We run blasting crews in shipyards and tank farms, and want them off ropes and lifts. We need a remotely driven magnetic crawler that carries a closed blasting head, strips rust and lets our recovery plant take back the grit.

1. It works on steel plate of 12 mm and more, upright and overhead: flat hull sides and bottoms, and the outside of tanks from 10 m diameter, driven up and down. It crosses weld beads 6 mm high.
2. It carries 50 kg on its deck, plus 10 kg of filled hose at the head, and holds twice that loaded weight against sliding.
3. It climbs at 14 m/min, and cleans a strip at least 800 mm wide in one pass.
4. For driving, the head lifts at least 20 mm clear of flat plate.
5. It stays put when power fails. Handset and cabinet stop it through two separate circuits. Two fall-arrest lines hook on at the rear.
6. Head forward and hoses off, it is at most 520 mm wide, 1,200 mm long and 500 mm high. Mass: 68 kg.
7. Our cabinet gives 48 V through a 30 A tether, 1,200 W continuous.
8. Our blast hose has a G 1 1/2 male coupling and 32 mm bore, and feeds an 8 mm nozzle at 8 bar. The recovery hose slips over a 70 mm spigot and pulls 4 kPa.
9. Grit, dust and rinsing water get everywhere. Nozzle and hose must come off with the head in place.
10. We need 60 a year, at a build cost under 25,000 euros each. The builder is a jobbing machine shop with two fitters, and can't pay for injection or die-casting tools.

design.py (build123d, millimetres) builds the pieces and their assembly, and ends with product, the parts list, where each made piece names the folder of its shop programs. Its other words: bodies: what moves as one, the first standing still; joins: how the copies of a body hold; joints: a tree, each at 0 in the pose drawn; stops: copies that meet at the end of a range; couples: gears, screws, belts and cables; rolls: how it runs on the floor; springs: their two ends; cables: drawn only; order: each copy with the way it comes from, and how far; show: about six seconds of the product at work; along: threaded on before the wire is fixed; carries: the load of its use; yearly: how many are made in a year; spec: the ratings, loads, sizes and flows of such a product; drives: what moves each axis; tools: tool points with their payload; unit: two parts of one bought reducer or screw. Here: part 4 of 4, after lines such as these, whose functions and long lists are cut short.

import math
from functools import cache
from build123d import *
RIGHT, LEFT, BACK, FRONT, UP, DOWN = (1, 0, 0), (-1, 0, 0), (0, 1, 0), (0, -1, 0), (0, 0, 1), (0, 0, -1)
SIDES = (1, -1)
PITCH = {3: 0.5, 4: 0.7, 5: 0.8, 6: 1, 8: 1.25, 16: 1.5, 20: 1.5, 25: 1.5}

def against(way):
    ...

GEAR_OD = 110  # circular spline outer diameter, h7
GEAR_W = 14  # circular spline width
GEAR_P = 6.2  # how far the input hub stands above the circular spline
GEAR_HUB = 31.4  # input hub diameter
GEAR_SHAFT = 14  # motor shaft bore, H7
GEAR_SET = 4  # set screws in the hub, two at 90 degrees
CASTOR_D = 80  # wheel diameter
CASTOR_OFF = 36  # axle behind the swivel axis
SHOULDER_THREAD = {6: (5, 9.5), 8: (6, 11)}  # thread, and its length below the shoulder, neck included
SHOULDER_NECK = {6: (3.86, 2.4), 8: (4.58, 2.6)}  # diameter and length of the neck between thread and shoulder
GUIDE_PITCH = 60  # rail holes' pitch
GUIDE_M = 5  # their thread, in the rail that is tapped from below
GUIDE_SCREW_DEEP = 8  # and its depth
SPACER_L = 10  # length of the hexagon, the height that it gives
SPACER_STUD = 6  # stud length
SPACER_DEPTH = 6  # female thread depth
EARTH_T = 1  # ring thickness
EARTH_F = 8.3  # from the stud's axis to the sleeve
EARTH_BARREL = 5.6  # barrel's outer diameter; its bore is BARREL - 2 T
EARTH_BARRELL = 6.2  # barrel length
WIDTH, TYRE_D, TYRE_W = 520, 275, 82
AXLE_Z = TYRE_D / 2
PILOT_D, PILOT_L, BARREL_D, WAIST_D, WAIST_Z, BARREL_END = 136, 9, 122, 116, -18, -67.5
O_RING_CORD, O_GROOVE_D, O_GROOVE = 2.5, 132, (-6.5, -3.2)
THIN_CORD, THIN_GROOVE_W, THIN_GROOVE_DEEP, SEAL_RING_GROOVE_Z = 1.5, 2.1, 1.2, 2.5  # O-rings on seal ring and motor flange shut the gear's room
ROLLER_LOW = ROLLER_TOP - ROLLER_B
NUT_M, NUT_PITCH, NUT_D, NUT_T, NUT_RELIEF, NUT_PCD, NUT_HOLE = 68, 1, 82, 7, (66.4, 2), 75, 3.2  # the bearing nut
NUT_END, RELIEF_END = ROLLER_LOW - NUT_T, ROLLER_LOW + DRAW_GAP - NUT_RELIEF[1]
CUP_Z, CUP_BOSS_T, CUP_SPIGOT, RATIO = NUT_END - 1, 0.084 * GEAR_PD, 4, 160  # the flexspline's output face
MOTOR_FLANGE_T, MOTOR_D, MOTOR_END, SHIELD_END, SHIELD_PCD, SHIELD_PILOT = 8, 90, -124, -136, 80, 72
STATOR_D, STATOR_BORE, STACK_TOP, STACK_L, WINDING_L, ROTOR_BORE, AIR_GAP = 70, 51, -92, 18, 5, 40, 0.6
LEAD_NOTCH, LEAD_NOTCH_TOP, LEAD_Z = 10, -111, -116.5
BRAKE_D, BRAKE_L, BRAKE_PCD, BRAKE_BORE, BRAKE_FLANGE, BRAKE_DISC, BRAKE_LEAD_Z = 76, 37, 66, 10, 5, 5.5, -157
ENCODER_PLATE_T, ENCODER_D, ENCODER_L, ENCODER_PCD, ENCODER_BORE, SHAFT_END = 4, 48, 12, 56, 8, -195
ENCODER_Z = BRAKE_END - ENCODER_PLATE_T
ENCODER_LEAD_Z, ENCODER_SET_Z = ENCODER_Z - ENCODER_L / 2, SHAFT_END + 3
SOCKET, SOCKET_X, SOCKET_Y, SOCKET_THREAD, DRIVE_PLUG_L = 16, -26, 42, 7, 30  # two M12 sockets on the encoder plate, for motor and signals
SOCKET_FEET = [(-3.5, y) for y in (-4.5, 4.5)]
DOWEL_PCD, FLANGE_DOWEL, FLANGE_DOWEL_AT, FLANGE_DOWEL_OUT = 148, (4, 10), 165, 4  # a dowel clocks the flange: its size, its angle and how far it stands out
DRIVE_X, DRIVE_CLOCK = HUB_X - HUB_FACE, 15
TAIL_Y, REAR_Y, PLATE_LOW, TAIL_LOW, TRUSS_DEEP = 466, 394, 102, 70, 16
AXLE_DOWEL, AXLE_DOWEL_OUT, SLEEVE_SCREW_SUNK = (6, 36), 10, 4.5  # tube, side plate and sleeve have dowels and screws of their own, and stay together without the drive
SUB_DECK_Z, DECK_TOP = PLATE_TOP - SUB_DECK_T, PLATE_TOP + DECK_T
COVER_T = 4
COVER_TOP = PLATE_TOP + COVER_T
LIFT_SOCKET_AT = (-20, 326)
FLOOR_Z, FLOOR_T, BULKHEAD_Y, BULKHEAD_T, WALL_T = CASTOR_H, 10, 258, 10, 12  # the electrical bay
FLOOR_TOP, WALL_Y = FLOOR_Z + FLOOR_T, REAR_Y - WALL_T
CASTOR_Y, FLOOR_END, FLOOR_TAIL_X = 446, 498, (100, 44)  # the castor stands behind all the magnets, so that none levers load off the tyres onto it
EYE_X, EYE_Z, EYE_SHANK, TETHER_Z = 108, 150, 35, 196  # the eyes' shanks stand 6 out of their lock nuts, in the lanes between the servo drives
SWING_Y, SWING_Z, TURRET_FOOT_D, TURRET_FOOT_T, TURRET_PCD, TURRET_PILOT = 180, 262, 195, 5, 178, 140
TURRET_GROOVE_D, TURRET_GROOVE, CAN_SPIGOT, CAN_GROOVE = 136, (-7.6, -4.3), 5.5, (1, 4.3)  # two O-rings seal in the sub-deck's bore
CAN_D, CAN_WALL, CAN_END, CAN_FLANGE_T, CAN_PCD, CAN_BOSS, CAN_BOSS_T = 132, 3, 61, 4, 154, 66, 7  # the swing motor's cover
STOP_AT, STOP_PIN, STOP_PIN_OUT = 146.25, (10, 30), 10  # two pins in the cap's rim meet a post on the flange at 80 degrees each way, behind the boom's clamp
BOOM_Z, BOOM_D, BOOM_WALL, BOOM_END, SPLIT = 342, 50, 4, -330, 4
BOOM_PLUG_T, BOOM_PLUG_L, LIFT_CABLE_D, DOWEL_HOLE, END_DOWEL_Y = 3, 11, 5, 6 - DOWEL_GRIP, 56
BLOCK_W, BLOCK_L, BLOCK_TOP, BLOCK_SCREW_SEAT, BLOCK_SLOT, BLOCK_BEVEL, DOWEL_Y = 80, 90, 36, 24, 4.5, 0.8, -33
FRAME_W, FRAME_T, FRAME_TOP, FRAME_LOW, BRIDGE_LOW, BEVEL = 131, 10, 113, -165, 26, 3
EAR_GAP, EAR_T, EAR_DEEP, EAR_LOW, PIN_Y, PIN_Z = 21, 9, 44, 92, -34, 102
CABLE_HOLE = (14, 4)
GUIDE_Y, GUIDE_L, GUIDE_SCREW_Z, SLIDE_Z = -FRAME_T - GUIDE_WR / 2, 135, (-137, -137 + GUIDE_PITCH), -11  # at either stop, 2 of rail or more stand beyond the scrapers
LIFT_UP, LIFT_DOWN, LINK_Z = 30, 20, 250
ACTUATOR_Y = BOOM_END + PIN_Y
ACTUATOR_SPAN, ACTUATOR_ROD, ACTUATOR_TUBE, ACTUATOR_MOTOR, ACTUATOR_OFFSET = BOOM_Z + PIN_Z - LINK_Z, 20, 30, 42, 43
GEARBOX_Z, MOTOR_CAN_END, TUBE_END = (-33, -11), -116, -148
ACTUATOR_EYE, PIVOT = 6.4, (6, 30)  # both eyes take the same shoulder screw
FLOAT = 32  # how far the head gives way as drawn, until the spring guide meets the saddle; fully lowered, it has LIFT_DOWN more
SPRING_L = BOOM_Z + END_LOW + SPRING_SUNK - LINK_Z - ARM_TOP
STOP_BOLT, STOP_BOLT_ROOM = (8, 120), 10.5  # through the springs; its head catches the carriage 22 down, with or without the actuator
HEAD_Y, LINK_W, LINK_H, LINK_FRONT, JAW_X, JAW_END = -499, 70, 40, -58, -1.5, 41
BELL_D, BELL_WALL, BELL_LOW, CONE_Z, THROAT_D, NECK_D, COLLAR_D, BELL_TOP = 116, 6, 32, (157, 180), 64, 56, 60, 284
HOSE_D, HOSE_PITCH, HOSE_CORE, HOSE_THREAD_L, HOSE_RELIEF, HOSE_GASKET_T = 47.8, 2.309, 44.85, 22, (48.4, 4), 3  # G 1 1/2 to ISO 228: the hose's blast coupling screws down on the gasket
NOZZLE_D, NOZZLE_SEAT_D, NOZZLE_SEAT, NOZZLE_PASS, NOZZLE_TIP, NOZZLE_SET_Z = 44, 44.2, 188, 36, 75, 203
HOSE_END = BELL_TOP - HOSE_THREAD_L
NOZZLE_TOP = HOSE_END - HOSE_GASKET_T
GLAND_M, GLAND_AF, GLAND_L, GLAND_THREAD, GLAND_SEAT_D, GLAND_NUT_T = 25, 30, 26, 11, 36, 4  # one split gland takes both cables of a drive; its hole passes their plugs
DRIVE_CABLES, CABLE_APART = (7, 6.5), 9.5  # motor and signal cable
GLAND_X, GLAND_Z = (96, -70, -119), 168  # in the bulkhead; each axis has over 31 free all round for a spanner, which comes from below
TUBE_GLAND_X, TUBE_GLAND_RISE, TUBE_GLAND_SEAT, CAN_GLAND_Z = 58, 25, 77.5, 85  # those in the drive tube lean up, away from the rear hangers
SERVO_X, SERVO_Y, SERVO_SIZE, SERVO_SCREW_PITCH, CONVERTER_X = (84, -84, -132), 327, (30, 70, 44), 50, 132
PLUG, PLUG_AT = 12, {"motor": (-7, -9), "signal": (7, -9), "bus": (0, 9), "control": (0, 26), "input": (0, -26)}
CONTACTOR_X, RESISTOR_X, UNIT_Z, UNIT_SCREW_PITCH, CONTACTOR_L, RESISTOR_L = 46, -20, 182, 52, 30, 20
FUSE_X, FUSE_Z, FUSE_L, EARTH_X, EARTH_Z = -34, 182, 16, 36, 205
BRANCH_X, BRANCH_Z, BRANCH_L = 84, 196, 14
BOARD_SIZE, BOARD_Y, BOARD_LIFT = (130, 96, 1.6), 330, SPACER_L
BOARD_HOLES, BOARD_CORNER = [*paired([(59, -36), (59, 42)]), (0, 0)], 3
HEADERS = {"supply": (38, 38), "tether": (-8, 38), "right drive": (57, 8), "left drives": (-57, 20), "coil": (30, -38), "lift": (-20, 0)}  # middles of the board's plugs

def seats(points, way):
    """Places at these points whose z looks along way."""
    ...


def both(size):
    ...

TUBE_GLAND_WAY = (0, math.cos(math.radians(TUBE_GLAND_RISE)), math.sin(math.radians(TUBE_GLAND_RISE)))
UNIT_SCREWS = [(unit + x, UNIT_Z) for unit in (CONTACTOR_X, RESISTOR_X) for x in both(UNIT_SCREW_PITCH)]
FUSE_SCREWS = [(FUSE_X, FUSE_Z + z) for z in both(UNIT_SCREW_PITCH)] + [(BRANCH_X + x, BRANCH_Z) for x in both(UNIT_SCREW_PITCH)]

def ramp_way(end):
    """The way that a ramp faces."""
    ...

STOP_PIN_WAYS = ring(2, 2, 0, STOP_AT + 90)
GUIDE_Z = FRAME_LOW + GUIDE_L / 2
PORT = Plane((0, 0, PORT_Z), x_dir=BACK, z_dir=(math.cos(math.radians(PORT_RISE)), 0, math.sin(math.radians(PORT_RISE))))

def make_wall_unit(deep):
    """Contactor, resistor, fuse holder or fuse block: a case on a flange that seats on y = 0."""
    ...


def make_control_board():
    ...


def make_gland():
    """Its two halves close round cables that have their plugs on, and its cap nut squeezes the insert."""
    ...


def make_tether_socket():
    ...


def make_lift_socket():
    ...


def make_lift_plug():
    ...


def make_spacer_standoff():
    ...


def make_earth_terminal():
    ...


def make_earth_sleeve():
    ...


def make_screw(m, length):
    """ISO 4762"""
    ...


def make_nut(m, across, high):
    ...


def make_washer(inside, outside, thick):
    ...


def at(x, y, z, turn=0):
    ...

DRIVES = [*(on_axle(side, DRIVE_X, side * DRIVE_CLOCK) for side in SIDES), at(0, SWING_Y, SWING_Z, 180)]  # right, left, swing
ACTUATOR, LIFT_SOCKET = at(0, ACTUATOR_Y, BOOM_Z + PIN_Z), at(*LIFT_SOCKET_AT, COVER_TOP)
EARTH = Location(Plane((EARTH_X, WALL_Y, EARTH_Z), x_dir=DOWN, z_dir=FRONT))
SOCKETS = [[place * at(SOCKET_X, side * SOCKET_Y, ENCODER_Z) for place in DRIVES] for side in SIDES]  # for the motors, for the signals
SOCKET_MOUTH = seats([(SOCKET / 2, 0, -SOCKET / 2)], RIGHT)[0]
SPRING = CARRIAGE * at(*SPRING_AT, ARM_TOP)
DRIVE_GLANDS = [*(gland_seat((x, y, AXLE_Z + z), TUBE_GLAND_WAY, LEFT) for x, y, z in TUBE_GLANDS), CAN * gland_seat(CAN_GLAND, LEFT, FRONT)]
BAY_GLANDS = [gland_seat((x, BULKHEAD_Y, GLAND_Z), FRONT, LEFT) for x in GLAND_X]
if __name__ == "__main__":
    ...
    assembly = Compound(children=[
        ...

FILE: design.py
        at(BRANCH_X, WALL_Y, BRANCH_Z, 180) * make_wall_unit(BRANCH_L),  # Branch fuses-1
        *[place * make_screw(4, 8) for place in seats([(x, BULKHEAD_Y + BULKHEAD_T + 3, z) for x, z in UNIT_SCREWS], BACK) + seats([(x, WALL_Y - 3, z) for x, z in FUSE_SCREWS], FRONT)],  # Unit screw
        EARTH * make_washer(5.3, 10, 1),  # Earth washer-1
        EARTH * at(0, 0, 1) * make_earth_terminal(),  # Earth terminal-1
        EARTH * at(0, 0, 1) * make_earth_sleeve(),  # Earth sleeve-1
        EARTH * at(0, 0, 1 + EARTH_T) * make_screw(5, 8),  # Earth screw-1
        *[at(x, BOARD_Y + y, FLOOR_TOP) * make_spacer_standoff() for x, y in BOARD_HOLES],  # Standoff
        at(0, BOARD_Y, FLOOR_TOP + BOARD_LIFT) * make_control_board(),  # Control board-1
        *[at(x, BOARD_Y + y, FLOOR_TOP + BOARD_LIFT + BOARD_SIZE[2]) * make_screw(3, 6) for x, y in BOARD_HOLES],  # Board screw
        *[place * make_gland() for place in DRIVE_GLANDS + BAY_GLANDS],  # Drive gland
        DRIVE_GLANDS[2] * at(0, 0, -CAN_BOSS_T - GLAND_NUT_T) * make_nut(GLAND_M, GLAND_AF, GLAND_NUT_T),  # Gland nut-1
        seats([(0, REAR_Y, TETHER_Z)], BACK)[0] * make_tether_socket(),  # Tether socket-1
        LIFT_SOCKET * make_lift_socket(),  # Lift socket-1
        LIFT_SOCKET * at(0, 0, -COVER_T - 3) * make_nut(16, 19, 3),  # Lock nut-1
        LIFT_SOCKET * make_lift_plug(),  # Lift plug-1
    ])

# ---------------------------------------------------------------- The product

def made(name, material="aluminium 6061-T6", finish="#45484d anodised aluminium", **more):
    return {name: {"folder": name.lower().replace(" ", "_").replace("-", "_"), "material": material, "finish": finish, **more}}


def bought(name, what, material=None, finish=None, grams=None, **more):
    given = {"material": material, "finish": finish, "grams": grams}
    return {name: {"bought": what, **{key: value for key, value in given.items() if value}, **more}}


def thread(male, d, start, end, pitch=None):
    return {"male": male, "d": d, "pitch": pitch or PITCH[d], "from": list(start), "to": list(end)}


def shoulder_screw(name, size, grams):
    (d, length), (m, thread_l) = size, SHOULDER_THREAD[size[0]]
    return bought(name, f"shoulder screw {d} x {length}, M{m}, ISO 7379, 12.9", "alloy steel", BLACK, grams, threads=[thread(True, m, (0, 0, -SHOULDER_NECK[d][1]), (0, 0, -thread_l))])


def nos(name, first, last=None):
    return [f"{name}-{k}" for k in range(first, (last or first) + 1)]


def share(name, index, count):
    """The copies of one drive, wheel or side, where each has count of them."""
    return nos(name, (index - 1) * count + 1, index * count)


def put(copies, way=None, travel=None):
    return {"put": [copies] if isinstance(copies, str) else copies, **({"from": list(way), "travel": travel} if way else {})}


def group(name, *steps):
    return {"group": name, "steps": list(steps)}


# Cap screws are class 12.9, in black zinc flake
SCREWS = {"Bay screw": "5x25", "Wall screw": "5x20", "Bearer screw": "6x45", "Deck screw": "6x12", "Nose screw": "6x25", "Deck bolt": "8x30", "Cover screw": "6x12", "Clamp screw": "6x25",
          "Pinch screw": "6x25", "Arm screw": "6x25", "Seal ring screw": "4x16", "Flexspline screw": "8x20", "Wave screw": "5x10", "Motor screw": "5x35", "Shield screw": "4x16", "Brake screw": "4x50",
          "Encoder screw": "3x5", "Axle screw": "5x70", "Wheel screw": "4x35", "Castor screw": "8x12", "Yoke screw": "4x20", "Case screw": "6x25", "Rear yoke screw": "5x20", "Turret screw": "6x16",
          "Swing screw": "5x16", "Swing cover screw": "4x12", "Turret cap screw": "4x20", "Boom screw": "8x40", "Frame screw": "6x16", "Link screw": "6x70", "Head screw": "5x40", "Servo screw": "4x16",
          "Sub-deck screw": "5x16", "Unit screw": "4x8", "Earth screw": "5x8", "Board screw": "3x6", "Sleeve screw": "4x60", "Socket screw": "3x8", "Post screw": "8x90", "Stop screw": "5x30",
          "Block screw": "4x16"}
STANDARD = {**{name: "ISO4762 M" + size for name, size in SCREWS.items()}, "Deck washer": "ISO7089 M8", "Bumper set screw": "ISO4026 M5x8", "Nozzle set screw": "ISO4026 M5x10",
            "Encoder set screw": "ISO4026 M3x4", "Hanger screw": "ISO10642 M6x20", "Guide screw": f"ISO10642 M{GUIDE_M}x16", "Shim bolt": "ISO7380 M5x25", "Shim nut": "ISO4032 M5",
            "Wear plate screw": "ISO7380 M4x8", "Yoke plug": "ISO4026 M6x10", "Eye washer": "ISO7089 M12", "Eye nut": "ISO7040 M12", "Earth washer": "ISO7089 M5"}
PINS = {"Dowel": (6, 16), "Axle dowel": AXLE_DOWEL, "Flange dowel": FLANGE_DOWEL, "Stop pin": STOP_PIN}
REDUCER = "strain wave reducer, cup component set 32, 160 to 1, 137 N m, output 8 x M8"
MOTOR = "frameless torque motor 70 x 18, bore 40, 1.25 N m, 48 V 10.2 A, wound for 2670 rpm at 43 V, Hall sensors"
ROLLER_BEARING = "crossed roller bearing 70 x 100 x 13, split outer ring, 27.7 kN"
BRAKE = "spring-applied brake 2 N m, 24 V 15 W, bore 10, 76 x 37, flange"
ENCODER = "absolute multi-turn hollow shaft encoder 48 x 18, bore 8, 17 bit, 5 V"
CASTOR_UNIT = "heavy-duty swivel castor, top plate 100 x 85, 80 x 30 cast nylon on ball bearings, 350 kg"
LIFT_UNIT = "electric linear actuator 24 V 1.5 A, 1500 N, 6 mm/s, stroke 50, 164 between the pins when shut, eyes at right angles, with end switches and potentiometer"
GUIDE_UNIT = f"profile rail and carriage 15, flanged, {GUIDE_L} long, 11.4 kN, rail tapped M{GUIDE_M} from below at {GUIDE_PITCH} pitch, black chromed, double seals and scrapers"
LIFT_CONNECTOR = "circular connector M12 A, 5 pins, panel socket with flange, 60 V, 4 A"
DRIVE_CONNECTORS = {"Motor": "M12 L, 4 pins and earth, 63 V, 16 A", "Signal": "M12 A, 12 pins, 30 V, 1.5 A"}
EARTH_LUG = "crimp ring terminal M5, yellow, 4-6 mm2"
BLACK, BLACK_ZINC, GREY, STEEL = "blackened steel", "#26272a zinc steel", "#5a5c60 anodised aluminium", "bright steel"
UNIT_FEET = [thread(False, 4, (0, y, 0), (0, y, 8)) for y in both(SERVO_SCREW_PITCH)]
PIECES = [
    *(made(name) for name in ("Drive tube", "Right side plate", "Left side plate", "Axle sleeve", "Floor", "Bulkhead", "Rear wall", "Deck bearer", "Sub-deck", "Bumper arm", "Gear housing", "Seal ring",
                              "Motor housing", "End shield", "Hanger", "Rear hanger", "Rear cover", "Magnet case", "Rear magnet case", "Turret base", "Turret cap", "Boom", "Boom cap", "End cap", "End saddle", "Lift frame",
                              "Carriage", "Rod block", "Head link", "Head cap", "Swing stop", "Magnet post")),
    *(made(name, finish=GREY) for name in ("Rail clamp", "Bumper", "Wheel")), made("Handle", "stainless steel 304", "#5a5c60 paint"),
    made("Output hub", "aluminium 7075-T6", threads=[thread(True, NUT_M, (0, 0, RELIEF_END), (0, 0, NUT_END), NUT_PITCH)]),
    made("Bearing nut", "steel C45", STEEL, threads=[thread(False, NUT_M, (0, 0, ROLLER_LOW), (0, 0, NUT_END), NUT_PITCH)]),
    made("Wear sleeve", "stainless steel 420", STEEL), made("Rotor shaft", "steel C45", STEEL), made("Encoder plate", "aluminium 5052-H32", "aluminium"),
    made("Deck", "aluminium 5052-H32", "#f57c1f paint"), made("Cover gasket", "foam", "black rubber"),
    *(made(name, "aluminium 5052-H32") for name in ("Gap shim", "Post shim")), made("Yoke", "mild steel S235", BLACK_ZINC), made("Rear yoke", "mild steel S235", BLACK_ZINC),
    *(made(name, "stainless steel 316", "stainless steel") for name in ("Wear plate", "Rear wear plate")),
    made("Swing cover", "PA12", "black plastic"),
    *(made(name, "stainless steel 304", "stainless steel") for name in ("Float spring", "Outer float spring")), made("Spring guide", "acetal (POM)", "black plastic"),
    made("Wear shoe", "HDPE", "black plastic"),
    made("Bell", "aluminium A356", "#45484d paint", threads=[thread(False, HOSE_D, (0, 0, BELL_TOP), (0, 0, HOSE_END), HOSE_PITCH)]),

    made("Liner", "rubber NR", "black rubber"), made("Port liner", "TPU", "#45484d plastic"),
    made("Skirt", "rubber NR", "#45484d rubber"), made("Hose gasket", "rubber NR", "black rubber"), made("Control board", "FR4", "green"),
    *(bought(name, what, finish=BLACK_ZINC) for name, what in STANDARD.items()), *(bought(name, f"ISO2338 {d}x{length}", finish=BLACK) for name, (d, length) in PINS.items()),
    *(bought(f"{name} O-ring", f"ORING {d}x{O_RING_CORD}") for name, d in (("Housing", O_GROOVE_D), ("Turret", TURRET_GROOVE_D))),
    *(bought(f"{name} O-ring", f"ORING {d - 2 * THIN_CORD:g}x{THIN_CORD}") for name, d in (("Seal ring", BARREL_D), ("Motor", GEAR_OD))),
    bought("Drive gland", f"split cable gland M{GLAND_M} x 1.5 with a two-hole insert, for cables of {DRIVE_CABLES[0]} and {DRIVE_CABLES[1]} mm with plugs, IP67", "PA6", "black plastic", 24,
           threads=[thread(True, GLAND_M, (0, 0, 0), (0, 0, -GLAND_THREAD))]),
    *(bought(f"{name} socket", f"circular connector {kind}, angled socket with leads", "zinc", "nickel", 16,
             threads=[thread(False, 12, (SOCKET / 2, 0, -SOCKET / 2), (SOCKET / 2 - SOCKET_THREAD - 0.5, 0, -SOCKET / 2), 1), *(thread(False, 3, (x, y, 0), (x, y, -6)) for x, y in SOCKET_FEET)])
      for name, kind in DRIVE_CONNECTORS.items()),
    *(bought(f"{name} plug", f"circular connector plug {kind}", "brass and TPU", "black plastic", 14, threads=[thread(True, 12, (0, 0, 0), (0, 0, -SOCKET_THREAD), 1)]) for name, kind in DRIVE_CONNECTORS.items()),
    bought("Grommet", "rubber grommet for an 8 mm hole, 8 x 5, 1.5 mm panel", "rubber", "black rubber", 0.5, flexible=True),
    *(bought(f"{end} bearing {race} ring", f"BEARING {size}") for end, size in (("Front", 6003), ("Rear", 6002)) for race in ("outer", "inner")),
    bought("Roller bearing outer ring", ROLLER_BEARING, "bearing steel", STEEL, 200), bought("Roller bearing inner ring", ROLLER_BEARING, "bearing steel", STEEL, 150),
    bought("Lip seal", "rotary shaft seal 80 x 95 x 8, type AS with dust lip, nbr", "rubber NBR", "black rubber", 27), bought("Input seal", "rotary shaft seal 17 x 30 x 7, type AS, nbr", "rubber NBR", "black rubber", 7.4),
    bought("Circular spline", REDUCER, "cast iron", "grey steel", 445), bought("Flexspline", REDUCER, "alloy steel", STEEL, 178),
    bought("Wave generator", REDUCER, "bearing steel", STEEL, 267, threads=[thread(False, GEAR_SET, *[(x * r / 2, y * r / 2, GEAR_W + GEAR_P / 2) for r in (GEAR_SHAFT, GEAR_HUB)]) for x, y in ((0, -1), (1, 0))]),
    bought("Wave key", "parallel key DIN6885 A 5 x 5 x 16, steel C45", "steel C45", STEEL, 3), bought("Brake key", "parallel key DIN6885 A 3 x 3 x 10, steel C45", "steel C45", STEEL, 0.7),
    bought("Wave washer plate", "large washer DIN440 M5, 18 x 2", "steel", "zinc steel", 3.6),
    bought("Stator", MOTOR, "laminated silicon steel and copper", "copper", 274), bought("Rotor", MOTOR, "steel ring with neodymium magnets", "nickel", 112),
    bought("Brake body", BRAKE, "mild steel S235", "zinc steel", 760), bought("Brake rotor", BRAKE, "steel hub, aluminium disc with linings", BLACK, 53),
    bought("Encoder body", ENCODER, "aluminium", "black paint", 55), bought("Encoder hub", ENCODER, "stainless steel", STEEL, 17, threads=[thread(False, 3, (-7.5, 0, ENCODER_SET_Z), (-4, 0, ENCODER_SET_Z))]),
    bought("Tyre", "solid rubber tyre 275 x 82 on a rim of 226, block tread", "rubber NR", "#55565a rubber", 1580),
    bought("Castor plate", CASTOR_UNIT, "zinc steel", "zinc steel", 370), bought("Castor fork", CASTOR_UNIT, "zinc steel", "zinc steel", 390), bought("Castor wheel", CASTOR_UNIT, "PA6", "grey plastic", 140),
    bought("Magnet", "neodymium block magnet 60 x 50 x 20, N52, nickel-plated and epoxy-coated", "neodymium", "black paint", 450),
    bought("Safety eye", f"swivel eye bolt M12 x {EYE_SHANK}, 750 kg in any direction", "alloy steel", "zinc steel", 206, threads=[thread(True, 12, (0, 0, -EYE_SHANK), (0, 0, 0), 1.75)]),
    bought("Guide rail", GUIDE_UNIT, "bearing steel", BLACK, 198, threads=[thread(False, GUIDE_M, (0, z - GUIDE_Z, 0), (0, z - GUIDE_Z, GUIDE_SCREW_DEEP)) for z in GUIDE_SCREW_Z]),
    bought("Guide block", GUIDE_UNIT, "bearing steel", BLACK, 185),
    bought("Actuator body", LIFT_UNIT, "aluminium and zinc", "#45484d paint", 680), bought("Actuator rod", LIFT_UNIT, "nitrided steel", BLACK, 190),
    shoulder_screw("Actuator pin", PIVOT, 10), shoulder_screw("Rod pin", PIVOT, 10), shoulder_screw("Stop bolt", STOP_BOLT, 54),
    bought("Boom plug", "cable grommet plug for tube 50 x 4", "rubber EPDM", "black rubber", 12),
    bought("Nozzle", "venturi blast nozzle 8 mm, boron carbide in an aluminium jacket", "aluminium and boron carbide", BLACK, 400),
    bought("Servo drive", "servo drive 48 V, 15 A, 30 A peak, CANopen, two safe torque off inputs, brake output 24 V 1 A with a supply pin of its own, brake chopper", "aluminium", "black paint", 210, threads=UNIT_FEET),
    bought("Converter", "DC-DC converter 48 V to 24 V, 6 A, 150 W, fused", "aluminium", "aluminium", 220, threads=UNIT_FEET),
    bought("Contactor", "DC contactor 48 V 50 A, coil 24 V 4 W", "PBT-GF30 V0", "black plastic", 120),
    bought("Braking resistor", "thick-film braking resistor 15 ohm, 200 W on a heat sink", "aluminium and ceramic", "black plastic", 90),
    bought("Main fuse", "screw-down fuse holder with a blade fuse 30 A, 58 V", "PA6-GF30 V0", "black plastic", 35),
    bought("Branch fuses", "screw-down fuse block with two feeds and a minus bar, blade fuses 3 x 15 A and 5 A, 58 V", "PA6-GF30 V0", "black plastic", 60),
    bought("Earth terminal", EARTH_LUG, "copper, tinned", "tin", 1.41), bought("Earth sleeve", EARTH_LUG, "pvc", "yellow plastic", 0.19),
    bought("Standoff", "male-female hexagon standoff M3 x 10 + 6, 5.5 across flats, brass", "brass", "brass", 2.2, threads=[thread(True, 3, (0, 0, -0.75), (0, 0, -SPACER_STUD)), thread(False, 3, (0, 0, SPACER_L), (0, 0, SPACER_L - SPACER_DEPTH))]),
    bought("Tether socket", "DC power inlet socket, circular hybrid connector M23, panel thread M25 x 1.5, 48 V 30 A, earth and 6 signal pins, IP67", "brass", "nickel", 85, threads=[thread(True, 25, (0, 0, 0), (0, 0, -WALL_T - 4))]),
    bought("Lift socket", LIFT_CONNECTOR, "brass", BLACK, 28, threads=[thread(True, 16, (0, 0, 0), (0, 0, -11)), thread(False, 12, (0, 0, 12), (0, 0, 5), 1)]),
    *(bought(name, f"panel nut M{m} x 1.5", "brass", "nickel", grams, threads=[thread(False, m, (0, 0, 0), (0, 0, high))]) for name, m, high, grams in (("Lock nut", 16, 3, 2.8), ("Gland nut", GLAND_M, GLAND_NUT_T, 9))),
    bought("Lift plug", "circular connector plug M12 A, 5 pins, 60 V, 4 A, with screw terminals, wired once the cable is through the boom", "brass and TPU", "black plastic", 20, threads=[thread(True, 12, (0, 0, 12), (0, 0, 5.5), 1)]),
]
AXES = (("right wheel", "right wheel", RIGHT), ("left wheel", "left wheel", LEFT), ("swing", "boom", UP))  # joint, body, the way the output looks


def output_copies(n):
    return [f"{name}-{n}" for name in ("Roller bearing inner ring", "Output hub", "Wear sleeve", "Bearing nut", "Flexspline")] + share("Flexspline screw", n, 8)


def rotor_copies(n):
    return [f"{name}-{n}" for name in ("Rotor shaft", "Rotor", "Wave generator", "Wave key", "Wave washer plate", "Wave screw", "Front bearing inner ring", "Rear bearing inner ring",
                                       "Brake key", "Brake rotor", "Encoder hub", "Encoder set screw")]


def drive_steps(n, out):
    """One drive, built on the bench."""
    back, radial = against(out), tuple(DRIVES[n - 1].x_axis.direction)
    one = lambda *names: [f"{name}-{n}" for name in names]
    return [
        group(f"shaft {n}", put(one("Rotor shaft")), put(one("Rotor"), back, 110), put(one("Front bearing outer ring", "Front bearing inner ring"), out, 45),
              put(one("Rear bearing outer ring", "Rear bearing inner ring"), back, 75), put(one("Brake key"), radial, 10)),
        group(f"sockets {n}", put(one("Encoder plate")), put(one("Motor socket", "Signal socket"), back, 10), put(share("Socket screw", n, 4), out, 15)),
        group(f"motor {n}", put(one("Motor housing")), put(one("Stator"), back, 45), put(f"@shaft {n}", back, 90), put(one("End shield"), back, 80), put(share("Shield screw", n, 4), back, 25),
              put(one("Input seal"), out, 30), {"put": one("Wave key"), "path": [[5 * v for v in radial], [25 * v for v in out]]},
              put(one("Wave generator"), out, 25), put(one("Wave washer plate"), out, 10), put(one("Wave screw"), out, 15), put(one("Motor O-ring"), out, 25)),
        group(f"seal ring {n}", put(one("Seal ring")), put(one("Seal ring O-ring"), back, 10), put(one("Lip seal"), out, 15)),
        group(f"hub {n}", put(one("Output hub")), put(one("Wear sleeve"), back, 40)),
        group(f"drive {n}", put(one("Gear housing")), put(one("Roller bearing outer ring", "Roller bearing inner ring"), out, 30), put(f"@seal ring {n}", out, 15), put(share("Seal ring screw", n, 8), out, 25),
              put(f"@hub {n}", out, 45), put(one("Bearing nut"), back, 60), put(one("Flexspline"), back, 50), put(share("Flexspline screw", n, 8), back, 65),
              put(one("Circular spline"), back, 25), put(f"@motor {n}", back, 35), put(share("Motor screw", n, 12), back, 40),
              put(one("Brake body", "Brake rotor"), back, 65), put(f"@sockets {n}", back, 30), put(share("Brake screw", n, 3), back, 55), put(one("Encoder body", "Encoder hub"), back, 25),
              put(share("Encoder screw", n, 2), back, 20), put(one("Encoder set screw"), against(radial), 30), put(one("Housing O-ring"), back, 195),
              put(one("Motor plug", "Signal plug"), radial, 12)),  # with their cables, which are led in through the empty gland holes first, and drawn back as the drive goes in
    ]


def side_steps(n, name, out, *more):
    return group(name, put(f"{name.capitalize()} plate-1"), put(share("Axle dowel", n, 2), out, 30), put(share("Rail clamp", n, 3), out, 10), put(share("Clamp screw", n, 6), against(out), 35), *more)


def magnet_steps(name, n, case, yoke, screws, plate, magnets):
    """With the yoke already on, each block is drawn down its own pocket and stays there; plugs then take the jack screws' place."""
    return group(name, put(case), put(yoke, UP, 10), put(screws, UP, 30), *(put(copy, DOWN, 30) for copy in nos("Magnet", *magnets)), put(nos("Yoke plug", *magnets), UP, 15), put(plate, DOWN, 15),
                 *(put(share("Wear plate screw", 2 * n - 1 + k, 2), ramp_way(end), 12) for k, end in enumerate(SIDES)), *[put(f"Gap shim-{n + 2}", UP, 30)] * (n < 3))


ORDER = [
    *(step for n, (_, _, out) in enumerate(AXES, 1) for step in drive_steps(n, out)),
    group("bulkhead", put("Bulkhead-1"), put(["Contactor-1", "Braking resistor-1"], BACK, 10), put(nos("Unit screw", 1, 4), BACK, 35)),
    group("rear wall", put("Rear wall-1"), put(["Tether socket-1", *nos("Safety eye", 1, 2)], BACK, 40), put(nos("Eye washer", 1, 2), FRONT, 30), put(nos("Eye nut", 1, 2), FRONT, 30),
          put(["Main fuse-1", "Branch fuses-1", "Earth washer-1"], FRONT, 10), put(nos("Unit screw", 5, 8), FRONT, 25),
          put(["Earth terminal-1", "Earth sleeve-1"], FRONT, 20), put("Earth screw-1", FRONT, 20)),
    group("bay", put("Floor-1"), put([*nos("Servo drive", 1, 3), "Converter-1"], UP, 10), put(nos("Servo screw", 1, 8), DOWN, 20), put(nos("Standoff", 1, 5), UP, 10), put("Control board-1", UP, 70),
          put(nos("Board screw", 1, 5), UP, 10), put("@bulkhead", FRONT, 50), put("@rear wall", BACK, 20), put(nos("Wall screw", 1, 4), DOWN, 25),
          put(["Castor plate-1", "Castor fork-1", "Castor wheel-1"], DOWN, 10),
          *({"put": share("Castor screw", n, 2), "path": [[0, 0, -15], [side * 140, 0, 0]]} for n, side in enumerate(SIDES, 1))),
    side_steps(1, "right side", RIGHT, put("Deck bearer-1", LEFT, 10), put(nos("Bearer screw", 1, 2), LEFT, 50)), side_steps(2, "left side", LEFT),
    put("@bay"), put("@right side", RIGHT, 40), put(share("Bay screw", 1, 7), RIGHT, 35),
    *(group(f"sleeve {n}", put(f"Axle sleeve-{n}"), put(f"Flange dowel-{n}", out, 10)) for n, out in ((1, RIGHT), (2, LEFT))),
    put("Drive tube-1", LEFT, 15), put("@sleeve 1", RIGHT, 15), put(share("Sleeve screw", 1, 4), RIGHT, 70),
    put("@left side", LEFT, 40), put(share("Bay screw", 2, 7), LEFT, 35), put("@sleeve 2", LEFT, 15), put(share("Sleeve screw", 2, 4), LEFT, 70),
    *(step for n, out in ((1, RIGHT), (2, LEFT)) for step in (put(f"@drive {n}", out, 200), put(share("Axle screw", n, 12), out, 80))),
    put(nos("Drive gland", 1, 2), TUBE_GLAND_WAY, 14),
    *(step for n, name, out in ((1, "Hanger", FRONT), (2, "Rear hanger", BACK)) for step in (put(nos(name, 1, 2), DOWN, 90), put(share("Hanger screw", n, 6), out, 60))),
    put(nos("Gap shim", 1, 2), DOWN, 30), put(nos("Shim bolt", 1, 2), UP, 30), put(nos("Shim nut", 1, 2), DOWN, 12),
    group("bumper", put("Bumper-1"), put("Bumper arm-1", RIGHT, 160), put("Bumper arm-2", LEFT, 160)),  # the tube lines the arms up before their screws are tightened
    put("@bumper", FRONT, 30), put(nos("Arm screw", 1, 4), FRONT, 60), put(nos("Bumper set screw", 1, 2), BACK, 20),
    group("swing cover", put("Swing cover-1"), put("Turret O-ring-2", UP, 10), put("Drive gland-3", LEFT, 14), {"put": ["Gland nut-1"], "path": [[15, 0, 0], [0, 0, 155]]}),
    group("turret base", put("Turret base-1"), put("Turret O-ring-1", DOWN, 10), put("Flange dowel-3", UP, 10)),
    group("deck", put("Sub-deck-1"), put("Deck-1", UP, 10), put("@turret base", UP, 15), put(nos("Turret screw", 1, 8), UP, 45), put("@drive 3", UP, 200), put(nos("Swing screw", 1, 10), UP, 35),
          put("Swing stop-1", UP, 20), put(nos("Stop screw", 1, 2), UP, 40), put("@swing cover", DOWN, 160), put(nos("Swing cover screw", 1, 4), DOWN, 165)),
    put("@deck", UP, 180), put(nos("Deck washer", 1, 3), UP, 10), put(nos("Deck bolt", 1, 3) + nos("Nose screw", 1, 6) + nos("Deck screw", 1, 8) + nos("Sub-deck screw", 1, 2), UP, 35),
    put(nos("Drive gland", 4, 6), FRONT, 12),  # closed round the cables once all three drives are in
    put("Handle-1", BACK, 250), put(nos("Pinch screw", 1, 6), UP, 40),
    *(step for n, out in ((1, RIGHT), (2, LEFT)) for step in (group(f"wheel {n}", put(f"Wheel-{n}"), put(f"Tyre-{n}", against(out), 85)), put(f"@wheel {n}", out, 60), put(share("Wheel screw", n, 16), out, 45))),
    group("cover", put("Rear cover-1"), put("Lift socket-1", UP, 15), put("Lock nut-1", DOWN, 12), put("Cover gasket-1", DOWN, 15)),
    put("@cover", UP, 80), put(nos("Cover screw", 1, 6), UP, 20), put("Lift plug-1", UP, 15),
    group("turret cap", put("Turret cap-1"), *(put(f"Stop pin-{n}", way, 25) for n, way in enumerate(STOP_PIN_WAYS, 1))), put("@turret cap", UP, 20), put(nos("Turret cap screw", 1, 16), UP, 70),
    group("boom", put("End saddle-1"), put("Dowel-4", DOWN, 30), put("Boom-1", UP, 30), put("End cap-1", UP, 30), put(nos("Boom screw", 5, 8), UP, 55)), put("@boom", UP, 30),
    group("boom cap", put("Boom cap-1"), put("Dowel-1", UP, 20)), put("@boom cap", UP, 30), put(nos("Boom screw", 1, 4), UP, 55), put("Boom plug-1", BACK, 15),
    put("Lift frame-1", FRONT, 10), put(nos("Frame screw", 1, 4), FRONT, 50), put("Grommet-1", FRONT, 50),
    group("slide", put("Carriage-1"), put(nos("Dowel", 2, 3), FRONT, 12), put("Head link-1", FRONT, 12), put(nos("Link screw", 1, 4), BACK, 100), put(["Actuator body-1", "Actuator rod-1"], UP, 75),
          put("Rod block-1", DOWN, 50), put("Rod pin-1", BACK, 65), *(step for n, out in ((1, RIGHT), (2, LEFT)) for step in (put([f"Guide rail-{n}", f"Guide block-{n}"], out, 12), put(share("Block screw", n, 4), out, 30))),
          put("Spring guide-1", UP, 10), put("Float spring-1", UP, 65), put("Outer float spring-1", UP, 95)),
    {"put": ["@slide"], "path": [[0, 0, -30], [0, -130, 0]]}, put(share("Guide screw", 1, 2), RIGHT, 20), put(share("Guide screw", 2, 2), LEFT, 20), put("Actuator pin-1", RIGHT, 90),
    put("Stop bolt-1", DOWN, 135),  # a screw clamp between saddle and arm draws the springs shut until this bolt is in
    group("head", put("Bell-1"), put("Liner-1", DOWN, 150), put("Port liner-1", tuple(PORT.z_dir), 90), put("Wear shoe-1", DOWN, 12), put("Skirt-1", DOWN, 62),
          put("Nozzle-1", UP, 215), put("Nozzle set screw-1", BACK, 14), put("Hose gasket-1", UP, 30)),
    put("@head", RIGHT, 70), put("Head cap-1", RIGHT, 20), put(nos("Head screw", 1, 4), RIGHT, 60),
    *(step for n in (1, 2) for step in (magnet_steps(f"magnets {n}", n, f"Magnet case-{n}", f"Yoke-{n}", share("Yoke screw", n, 3), f"Wear plate-{n}", (6 * n - 5, 6 * n)),
                                        put(f"@magnets {n}", DOWN, 30), put(share("Case screw", n, 4), DOWN, 85))),
    magnet_steps("rear magnets", 3, "Rear magnet case-1", "Rear yoke-1", nos("Rear yoke screw", 1, 4), "Rear wear plate-1", (13, 15)),
    group("tail", put("@rear magnets"), put(nos("Magnet post", 1, 2), UP, 10), put(nos("Post shim", 1, 2), UP, 10)), put("@tail", DOWN, 20), put(nos("Post screw", 1, 2), DOWN, 100),
]
SIDE_PLATES, BAY_WALLS = ("Right side plate-1", "Left side plate-1"), ("Bulkhead-1", "Rear wall-1")
SEALED = [*((plate, other) for n, plate in enumerate(SIDE_PLATES, 1) for other in ("Drive tube-1", f"Axle sleeve-{n}", "Floor-1", "Sub-deck-1", *BAY_WALLS)),
          *((wall, "Floor-1") for wall in BAY_WALLS), ("Bulkhead-1", "Sub-deck-1")]
JOINS = [
    *([*pair, "glue"] for pair in SEALED),  # flange sealant, which only keeps the water out; screws hold these joints
    *([f"{a}-{n}", f"{b}-{n}", "glue"] for n in (1, 2, 3) for a, b in (("Wave screw", "Rotor shaft"), ("Bearing nut", "Output hub"))),  # threadlocker; all other screws have it too, in a sealing grade where they pass a wall
    ["Rod pin-1", "Rod block-1", "glue"], ["Stop bolt-1", "End saddle-1", "glue"],  # threadlocker
    *([f"{a}-{n}", f"{b}-{n}", how] for n in (1, 2, 3) for a, b, how in (
        ("Stator", "Motor housing", "glue"), ("Rotor", "Rotor shaft", "glue"), ("Lip seal", "Seal ring", "press"), ("Roller bearing inner ring", "Output hub", "press"),
        ("Input seal", "Motor housing", "press"), ("Wear sleeve", "Output hub", "press"),
        ("Front bearing outer ring", "Motor housing", "glue"), ("Front bearing inner ring", "Rotor shaft", "press"), ("Rear bearing inner ring", "Rotor shaft", "press"))),
    *([f"Tyre-{n}", f"Wheel-{n}", "glue"] for n in (1, 2)),  # the tyre maker vulcanises it onto the rim
    *([copy, "Handle-1", "clamp"] for copy in nos("Rail clamp", 1, 6)),
    *([copy, yoke, how] for yoke, copies in (("Yoke-1", share("Magnet", 1, 6)), ("Yoke-2", share("Magnet", 2, 6)), ("Rear yoke-1", nos("Magnet", 13, 15))) for copy in copies for how in ("magnet", "glue")),
    *([cover, case, "glue"] for case, covers in (("Magnet case-1", ("Yoke-1", "Wear plate-1")), ("Magnet case-2", ("Yoke-2", "Wear plate-2")), ("Rear magnet case-1", ("Rear yoke-1", "Rear wear plate-1")))
      for cover in covers),  # the epoxy that fills the pockets also beds yoke and wear plate, and shuts the magnets in
    ["Boom plug-1", "Boom-1", "press"], ["Boom cap-1", "Boom-1", "clamp"], ["End cap-1", "Boom-1", "clamp"], ["Head cap-1", "Bell-1", "clamp"],
    *([pin, seat, "press"] for pins, seat in (
        (["Dowel-1"], "Boom cap-1"), (nos("Dowel", 2, 3), "Carriage-1"), (["Dowel-4"], "End saddle-1"), (nos("Stop pin", 1, 2), "Turret cap-1"),
        *((share("Axle dowel", n, 2), plate) for n, plate in enumerate(SIDE_PLATES, 1)), *(([f"Flange dowel-{n}"], seat) for n, seat in enumerate((*nos("Axle sleeve", 1, 2), "Turret base-1"), 1))) for pin in pins),
    ["Cover gasket-1", "Rear cover-1", "glue"], ["Skirt-1", "Bell-1", "press"], ["Skirt-1", "Wear shoe-1", "press"], ["Hose gasket-1", "Bell-1", "press"], ["Port liner-1", "Bell-1", "glue"],
]


def cable(d, *points):
    """Each point is a place and a direction, and the body if that isn't the frame."""
    return {"d": d, "finish": "black rubber", "through": [[body[0] if body else "frame", [round(v, 2) for v in place], list(way)] for place, way, *body in points]}


def header(name, way):
    x, y = HEADERS[name]
    return (x, BOARD_Y + y, FLOOR_TOP + BOARD_LIFT + BOARD_SIZE[2]), way


def on(place, *points):
    """Points and directions in a piece's coordinates, as the product's."""
    return [((place * at(*point)).position, [round(v, 3) for v in (place * at(*way)).position - place.position]) for point, way in points]


def plug(n, name, way=UP):
    """The middle of a face of a plug on a servo drive (0 to 2) or the converter (3)."""
    x, y = PLUG_AT[name]
    return tuple(Vector((*SERVO_X, CONVERTER_X)[n] + x, SERVO_Y + y, FLOOR_TOP + SERVO_SIZE[2] + PLUG / 2) + Vector(way) * PLUG / 2)


def half_way(a, b):
    """The point between two points of a cable, and its direction, where two arcs meet that join them."""
    (start, come), (end, go) = ((Vector(place), Vector(way).normalized()) for place, way in (a, b))
    reach = (end - start).length ** 2 / (2 * (come + go).dot(end - start))
    first, second = start + come * reach, end - go * reach
    return (first + second) / 2, [round(v, 3) for v in (second - first).normalized()]


def drive_cable(n, row):
    """From the drive's motor plug (0) or signal plug (1), through its gland and the bulkhead's, to the servo drive."""
    off = both(CABLE_APART)[row]
    start = on(SOCKETS[row][n] * SOCKET_MOUTH, ((0, 0, DRIVE_PLUG_L), UP))
    out = on(DRIVE_GLANDS[n], ((0, off, -GLAND_THREAD), UP), ((0, off, GLAND_L), UP))
    into = on(BAY_GLANDS[n], ((0, off, GLAND_L), DOWN), ((0, off, -GLAND_THREAD), DOWN))
    if n < 2 and n != row:  # from the lower socket, round the brake
        start += [((SIDES[n] * 28, 46, AXLE_Z - 23), (SIDES[n] * 0.6, 0.2, 0.75))]
    start += [half_way(start[-1], out[0])]
    if n == 2:
        between = [((GLAND_X[n] + off - 4, SWING_Y + off + 4, (CAN_GLAND_Z + GLAND_Z) / 2), UP)]
    else:  # round the swing cover
        between = [((SIDES[n] * (CAN_D / 2 + 14) + off, SWING_Y - 10, GLAND_Z + 16), (0, 1, -0.2))]
    return cable(DRIVE_CABLES[row], *start, *out, *between, *into, (plug(n, ("motor", "signal")[row], FRONT), BACK))


def drive_leads(place):
    """Inside a drive: the stator's phases to the motor socket; its Hall sensors, the brake and the encoder to the signal socket."""
    tail, z, out = SOCKET_X - SOCKET / 2, ENCODER_Z - SOCKET / 2, MOTOR_D / 2 + 6
    into = lambda side: [((-out + 2, side * (SOCKET_Y - 12), z), (0, side, 0)), ((tail, side * SOCKET_Y, z), RIGHT)]
    stator = lambda side: [((2 - STATOR_D / 2, side * 2, LEAD_Z), LEFT), ((-out, side * 4, LEAD_Z - 16), DOWN), ((-out, side * 8, z + 18), DOWN)]
    return [cable(4, *on(place, *stator(1), *into(1))), cable(2.5, *on(place, *stator(-1), *into(-1))),
            cable(3, *on(place, ((-BRAKE_D / 2, 0, BRAKE_LEAD_Z), LEFT), ((3 - out, -14, z + 14), DOWN), *into(-1))),
            cable(3, *on(place, ((-ENCODER_D / 2, -3, ENCODER_LEAD_Z), LEFT), *into(-1)))]


def branch(x, z, way=FRONT):
    """A terminal on the front of the fuse block."""
    return (BRANCH_X + x, WALL_Y - BRANCH_L, BRANCH_Z + z), way


BAY_Y, INLET_Y = BULKHEAD_Y + BULKHEAD_T, WALL_Y - 4
CONTACTOR_END, BUS_Z, LIFT_CABLE_Z = BAY_Y + CONTACTOR_L, BRANCH_Z + 12, BOOM_Z + CABLE_HOLE[1]
EARTH_END = tuple((EARTH * at(EARTH_F - 0.8 + EARTH_BARRELL, 0, 1 + EARTH_BARREL / 2)).position)
CABLES = [
    *(drive_cable(n, row) for row in (0, 1) for n in range(3)),
    *(lead for place in DRIVES for lead in drive_leads(place)),
    cable(5, ((-4, INLET_Y, TETHER_Z + 5), FRONT), ((FUSE_X / 2 - 7, INLET_Y - 34, TETHER_Z + 2), LEFT), ((FUSE_X - 10, WALL_Y - FUSE_L, FUSE_Z + 13), BACK)),  # 48 V plus; this and the next four are single cores of 6 mm2
    cable(5, ((FUSE_X + 10, WALL_Y - FUSE_L, FUSE_Z - 10), FRONT), ((CONTACTOR_X - 10, CONTACTOR_END, UNIT_Z - 10), FRONT)),
    cable(5, ((CONTACTOR_X + 10, CONTACTOR_END, UNIT_Z + 2), BACK), branch(-12, -12, BACK)),  # switched, to the drives' fuses
    cable(5, ((FUSE_X + 10, WALL_Y - FUSE_L, FUSE_Z - 2), FRONT), ((FUSE_X + 40, WALL_Y - 40, FUSE_Z), RIGHT), ((BRANCH_X - 40, WALL_Y - 40, FUSE_Z + 8), RIGHT), branch(-14, -5, BACK)),  # unswitched, to the converter's fuse
    cable(5, ((4, INLET_Y, TETHER_Z + 5), FRONT), ((BRANCH_X / 2 - 5, INLET_Y - 34, TETHER_Z + 4), RIGHT), branch(-14, 3, BACK)),  # 48 V minus, to the block's minus bar
    cable(3.6, ((6, INLET_Y, TETHER_Z - 5), FRONT), ((EARTH_X / 2, INLET_Y - 18, EARTH_END[2] - 10), (1, 0, -1)), (EARTH_END, UP)),  # earth
    cable(6.5, branch(8, 4), (plug(0, "bus"), DOWN)),  # each drive has its own 2 x 1.5 mm2, behind 15 A
    cable(6.5, branch(-8, 12), ((BRANCH_X - 40, plug(1, "bus")[1], BUS_Z), LEFT), ((SERVO_X[1] + 32, plug(1, "bus")[1], BUS_Z), LEFT), (plug(1, "bus"), DOWN)),
    cable(6.5, branch(0, 12), ((BRANCH_X - 26, plug(2, "bus")[1] + 8, BUS_Z + 7), LEFT), ((SERVO_X[1], plug(2, "bus")[1] + 8, BUS_Z + 7), LEFT), (plug(2, "bus"), DOWN)),
    cable(5, branch(15, 10), ((CONVERTER_X - 6, SERVO_Y, BUS_Z - 2), (0.4, -1, -0.1)), (plug(3, "input"), DOWN)),  # the converter's 2 x 0.75 mm2, behind 5 A
    cable(4, ((RESISTOR_X - 14, BAY_Y + RESISTOR_L, UNIT_Z - 8), BACK), (plug(1, "bus", RIGHT), LEFT)),  # chopper
    cable(5, (plug(3, "control"), UP), ((CONVERTER_X - 20, plug(3, "control")[1], BRANCH_Z - 5), LEFT), ((62, plug(3, "control")[1], BRANCH_Z - 22), (-1, 0, -1)), header("supply", DOWN)),  # 24 V
    cable(5, header("right drive", UP), (plug(0, "control", LEFT), RIGHT)),  # CAN, 24 V, the brakes' supply and both stop channels
    cable(5, header("left drives", UP), (plug(1, "control", RIGHT), LEFT)),
    cable(5, (plug(1, "control", LEFT), LEFT), (plug(2, "control", RIGHT), LEFT)),
    cable(3, header("coil", UP), ((*header("coil", UP)[0][:2], UNIT_Z - 18), UP)),
    cable(4, ((-6, INLET_Y, TETHER_Z - 6), FRONT), ((HEADERS["tether"][0], BOARD_Y + HEADERS["tether"][1], TETHER_Z - 21), DOWN), header("tether", DOWN)),  # CAN and the stop loops
    cable(4, header("lift", UP), ((*LIFT_SOCKET_AT, COVER_TOP - 11), UP)),
    cable(LIFT_CABLE_D, ((*LIFT_SOCKET_AT, COVER_TOP + 40), UP), ((-45, 320, 298), (-1, -0.4, 0.2)), ((-74, 285, 306), (0, -1, 0.4)), ((-38, 260, 334), (1, -0.3, 0.4)),  # slack for the swing
          ((0, SWING_Y + BLOCK_L / 2 + BOOM_PLUG_T, BOOM_Z), FRONT, "boom"), ((0, BOOM_END + 120, BOOM_Z), FRONT, "boom"),
          ((CABLE_HOLE[0], BOOM_END + 10, LIFT_CABLE_Z), FRONT, "boom"), ((CABLE_HOLE[0], BOOM_END - FRAME_T, LIFT_CABLE_Z), FRONT, "boom"), ((24, ACTUATOR_Y - 4, LIFT_CABLE_Z + 10), (0, -1, 1), "boom"),
          ((17, ACTUATOR_Y - ACTUATOR_OFFSET / 2, BOOM_Z + PIN_Z + GEARBOX_Z[0]), UP, "boom")),
]
WHEEL_SPEED = round(math.degrees(14000 / 60 / (AXLE_Z - 4)))  # the loaded tyres give up to 4
DRIVE_TORQUE = {"rated": 120, "peak": 240, "brake": True}  # 8.7 A and 17.4 A, to which the servo drives are set, through 160 to 1 at 70 per cent
# 9.8 A. Level boom and hoses ask 112 N m; the shoe drags with 0.2 x (245 N of spring + 50 of suction - 55 of thrust) x 0.679 m = 33 N m, against the stroke.
# That is 145 N m for a moment on the way up, and 110 N m rms over the 800 mm path.
SWING_TORQUE = {**DRIVE_TORQUE, "rated": 135}
MAIN_PULL, TAIL_PULL = 2900, 1450  # newtons, of each module on a steel wall 12 thick, with the tyres loaded

product = {
    "name": "Magnetic crawler rust removal robot",
    "yearly": 60,
    "pieces": {name: piece for entry in PIECES for name, piece in entry.items()},
    "bodies": {
        "frame": [],
        **{body: output_copies(n) + [f"Wheel-{n}", f"Tyre-{n}"] + share("Wheel screw", n, 16) for n, (_, body, _) in enumerate(AXES[:2], 1)},
        "boom": [*output_copies(3), "Turret cap-1", *nos("Turret cap screw", 1, 16), *nos("Stop pin", 1, 2), "Boom-1", "Boom plug-1", "Boom cap-1", "Dowel-1", "Dowel-4", "End cap-1", "End saddle-1",
                 *nos("Boom screw", 1, 8), "Lift frame-1", *nos("Frame screw", 1, 4), *nos("Guide rail", 1, 2), *nos("Guide screw", 1, 4), "Actuator body-1", "Actuator pin-1", "Grommet-1", "Stop bolt-1"],
        "rod": ["Actuator rod-1", "Rod block-1", "Rod pin-1"],
        "head": ["Carriage-1", *nos("Guide block", 1, 2), *nos("Block screw", 1, 8), "Spring guide-1", "Float spring-1", "Outer float spring-1", *nos("Dowel", 2, 3), "Head link-1", *nos("Link screw", 1, 4),
                 "Head cap-1", *nos("Head screw", 1, 4), "Bell-1", "Liner-1", "Port liner-1", "Wear shoe-1", "Skirt-1", "Nozzle-1", "Nozzle set screw-1", "Hose gasket-1"],
        **{f"{joint} rotor": rotor_copies(n) for n, (joint, _, _) in enumerate(AXES, 1)},
        "castor fork": ["Castor fork-1"],
        "castor wheel": ["Castor wheel-1"],
    },
    "joins": JOINS,
    "joints": [
        *({"name": joint, "type": "hinge", "on": "frame", "moves": body, "at": [out[0] * DRIVE_X, 0, AXLE_Z], "axis": RIGHT} for joint, body, out in AXES[:2]),
        {"name": "swing", "type": "hinge", "on": "frame", "moves": "boom", "at": [0, SWING_Y, SWING_Z], "axis": UP, "range": [-75, 75]},
        {"name": "lift", "type": "slide", "on": "boom", "moves": "rod", "at": [0, ACTUATOR_Y, BOOM_Z + PIN_Z + TUBE_END], "axis": UP, "range": [-LIFT_DOWN, LIFT_UP]},
        # To work, the lift is run right down: the shoe lands, the rod block leaves the ceiling, and only the springs press. The head then follows the wall 19 down and 33 up.
        {"name": "float", "type": "slide", "on": "rod", "moves": "head", "at": [0, ACTUATOR_Y, LINK_Z], "axis": UP, "range": [0, FLOAT]},
        *({"name": f"{joint} rotor", "type": "hinge", "on": "frame", "moves": f"{joint} rotor", "at": tuple((place * at(0, 0, STACK_TOP)).position), "axis": [abs(v) for v in out]}
          for (joint, _, out), place in zip(AXES, DRIVES)),
        {"name": "castor swivel", "type": "hinge", "on": "frame", "moves": "castor fork", "at": [0, CASTOR_Y, FLOOR_Z - 13], "axis": UP},
        {"name": "castor wheel", "type": "hinge", "on": "castor fork", "moves": "castor wheel", "at": [0, CASTOR_Y + CASTOR_OFF, CASTOR_D / 2], "axis": RIGHT},
    ],
    "stops": [{"joint": "float", "at": 0, "between": ["Carriage-1", "Rod block-1"]}, {"joint": "float", "at": FLOAT, "between": ["Spring guide-1", "End saddle-1"]}],
    "springs": [{"copy": copy, "from": ["head", tuple(SPRING.position)], "to": ["boom", tuple((SPRING * at(0, 0, SPRING_L)).position)]} for copy in ("Float spring-1", "Outer float spring-1")],
    "couples": [{"follows": f"{joint} rotor", "drive": joint, "ratio": -RATIO, "between": [f"Wave generator-{n}", f"Flexspline-{n}"], "unit": True} for n, (joint, _, _) in enumerate(AXES, 1)],
    "drives": [
        *({"joint": joint, "by": [f"Stator-{n}", f"Rotor-{n}"], **({"speed": 40, **SWING_TORQUE} if joint == "swing" else {"speed": WHEEL_SPEED, **DRIVE_TORQUE})} for n, (joint, _, _) in enumerate(AXES, 1)),
        {"joint": "lift", "by": ["Actuator body-1", "Actuator rod-1"], "rated": 1500, "peak": 1500, "speed": 6, "brake": True},
    ],
    # The carrier is rated for 50 kg; the filled hoses, about 10 kg at the head, are counted on top of that.
    "tools": [{"on": "Nozzle-1", "at": [0, HEAD_Y, NOZZLE_TIP], "payload_kg": 10}, {"on": "Deck-1", "at": [0, SWING_Y / 3, DECK_TOP], "payload_kg": 50}],
    "carries": [{"on": ["Deck-1"], "newtons": 490}],
    "rolls": {"along": FRONT, "wheels": [["right wheel", "Tyre-1"], ["left wheel", "Tyre-2"], ["castor wheel", "Castor wheel-1"]]},

    # Supply, from the cabinet through the tether socket:
    #     The motors take 8.7 A (swing 9.8) and 17.4 A peak, which passes their plugs' 16 A only for moments; the drives are set to draw 10, 10 and 6 A from the bus at most, which with the converter's 3 A stays under 30 A
    #   24 V, 6 A from the converter: control board, and through it the drives' logic and the stop loops (contactor coil 0.17 A, relays, safe torque off inputs); through both relays, brakes (3 x 0.62 A) and actuator (1.5 A)
    #   5 V and 3.3 V, 0.3 A, on the control board: microcontroller, CAN transceiver, accelerometer, the actuator's potentiometer
    #   Earth: to its own screw in the rear wall
    # Each motor: servo drive 1 (right), 2 (left) or 3 (swing), by the motor cable; its Hall sensors, encoder and brake: the same drive, by the signal cable
    # Actuator and its potentiometer: the board's H-bridge and an analogue input, by the lift cable; braking resistor: the chopper of drive 2, on the common bus
    # The stop buttons of handset and cabinet open two loops through the tether. Loop A feeds the contactor's coil, each drive's first safe torque off input and one relay; loop B feeds the second
    #   inputs and another relay. The two contacts lie in series in the supply of brakes and lift, so either loop alone takes the torque and drops the brakes, without firmware or CAN, even with
    #   one contact welded or while the motors generate on the way down. At each reset the cabinet closes one loop at a time, and the board reads both contacts
    # CAN: terminated in the cabinet and on the control board, with short stubs to the drives
    "cables": CABLES,
    "order": ORDER,
    "show": [{"move": {"lift": LIFT_UP}, "seconds": 0.8}, {"move": {"swing": -45, "roll": 150}, "seconds": 1.2}, {"move": {"lift": 0}, "seconds": 0.6}, {"move": {"swing": 45}, "seconds": 1.4, "steady": True},
             {"move": {"roll": 260}, "seconds": 0.6}, {"move": {"swing": -45}, "seconds": 1.4, "steady": True}],
    "spec": {"grams": 68000, "size": [WIDTH, None, None], "volts": 48, "watts": 1200, "mates": [["Bell-1", "G1 1/2"]],
             "loads": [{"on": yoke, "newtons": pull, "way": DOWN} for yoke, pull in (("Yoke-1", MAIN_PULL), ("Yoke-2", MAIN_PULL), ("Rear yoke-1", TAIL_PULL))],
             "flows": [{"of": "air", "bar": 8, "in": [0, HEAD_Y, NOZZLE_TOP - 5], "out": [0, HEAD_Y, NOZZLE_TIP + 2], "bore": 7.5}]},
}
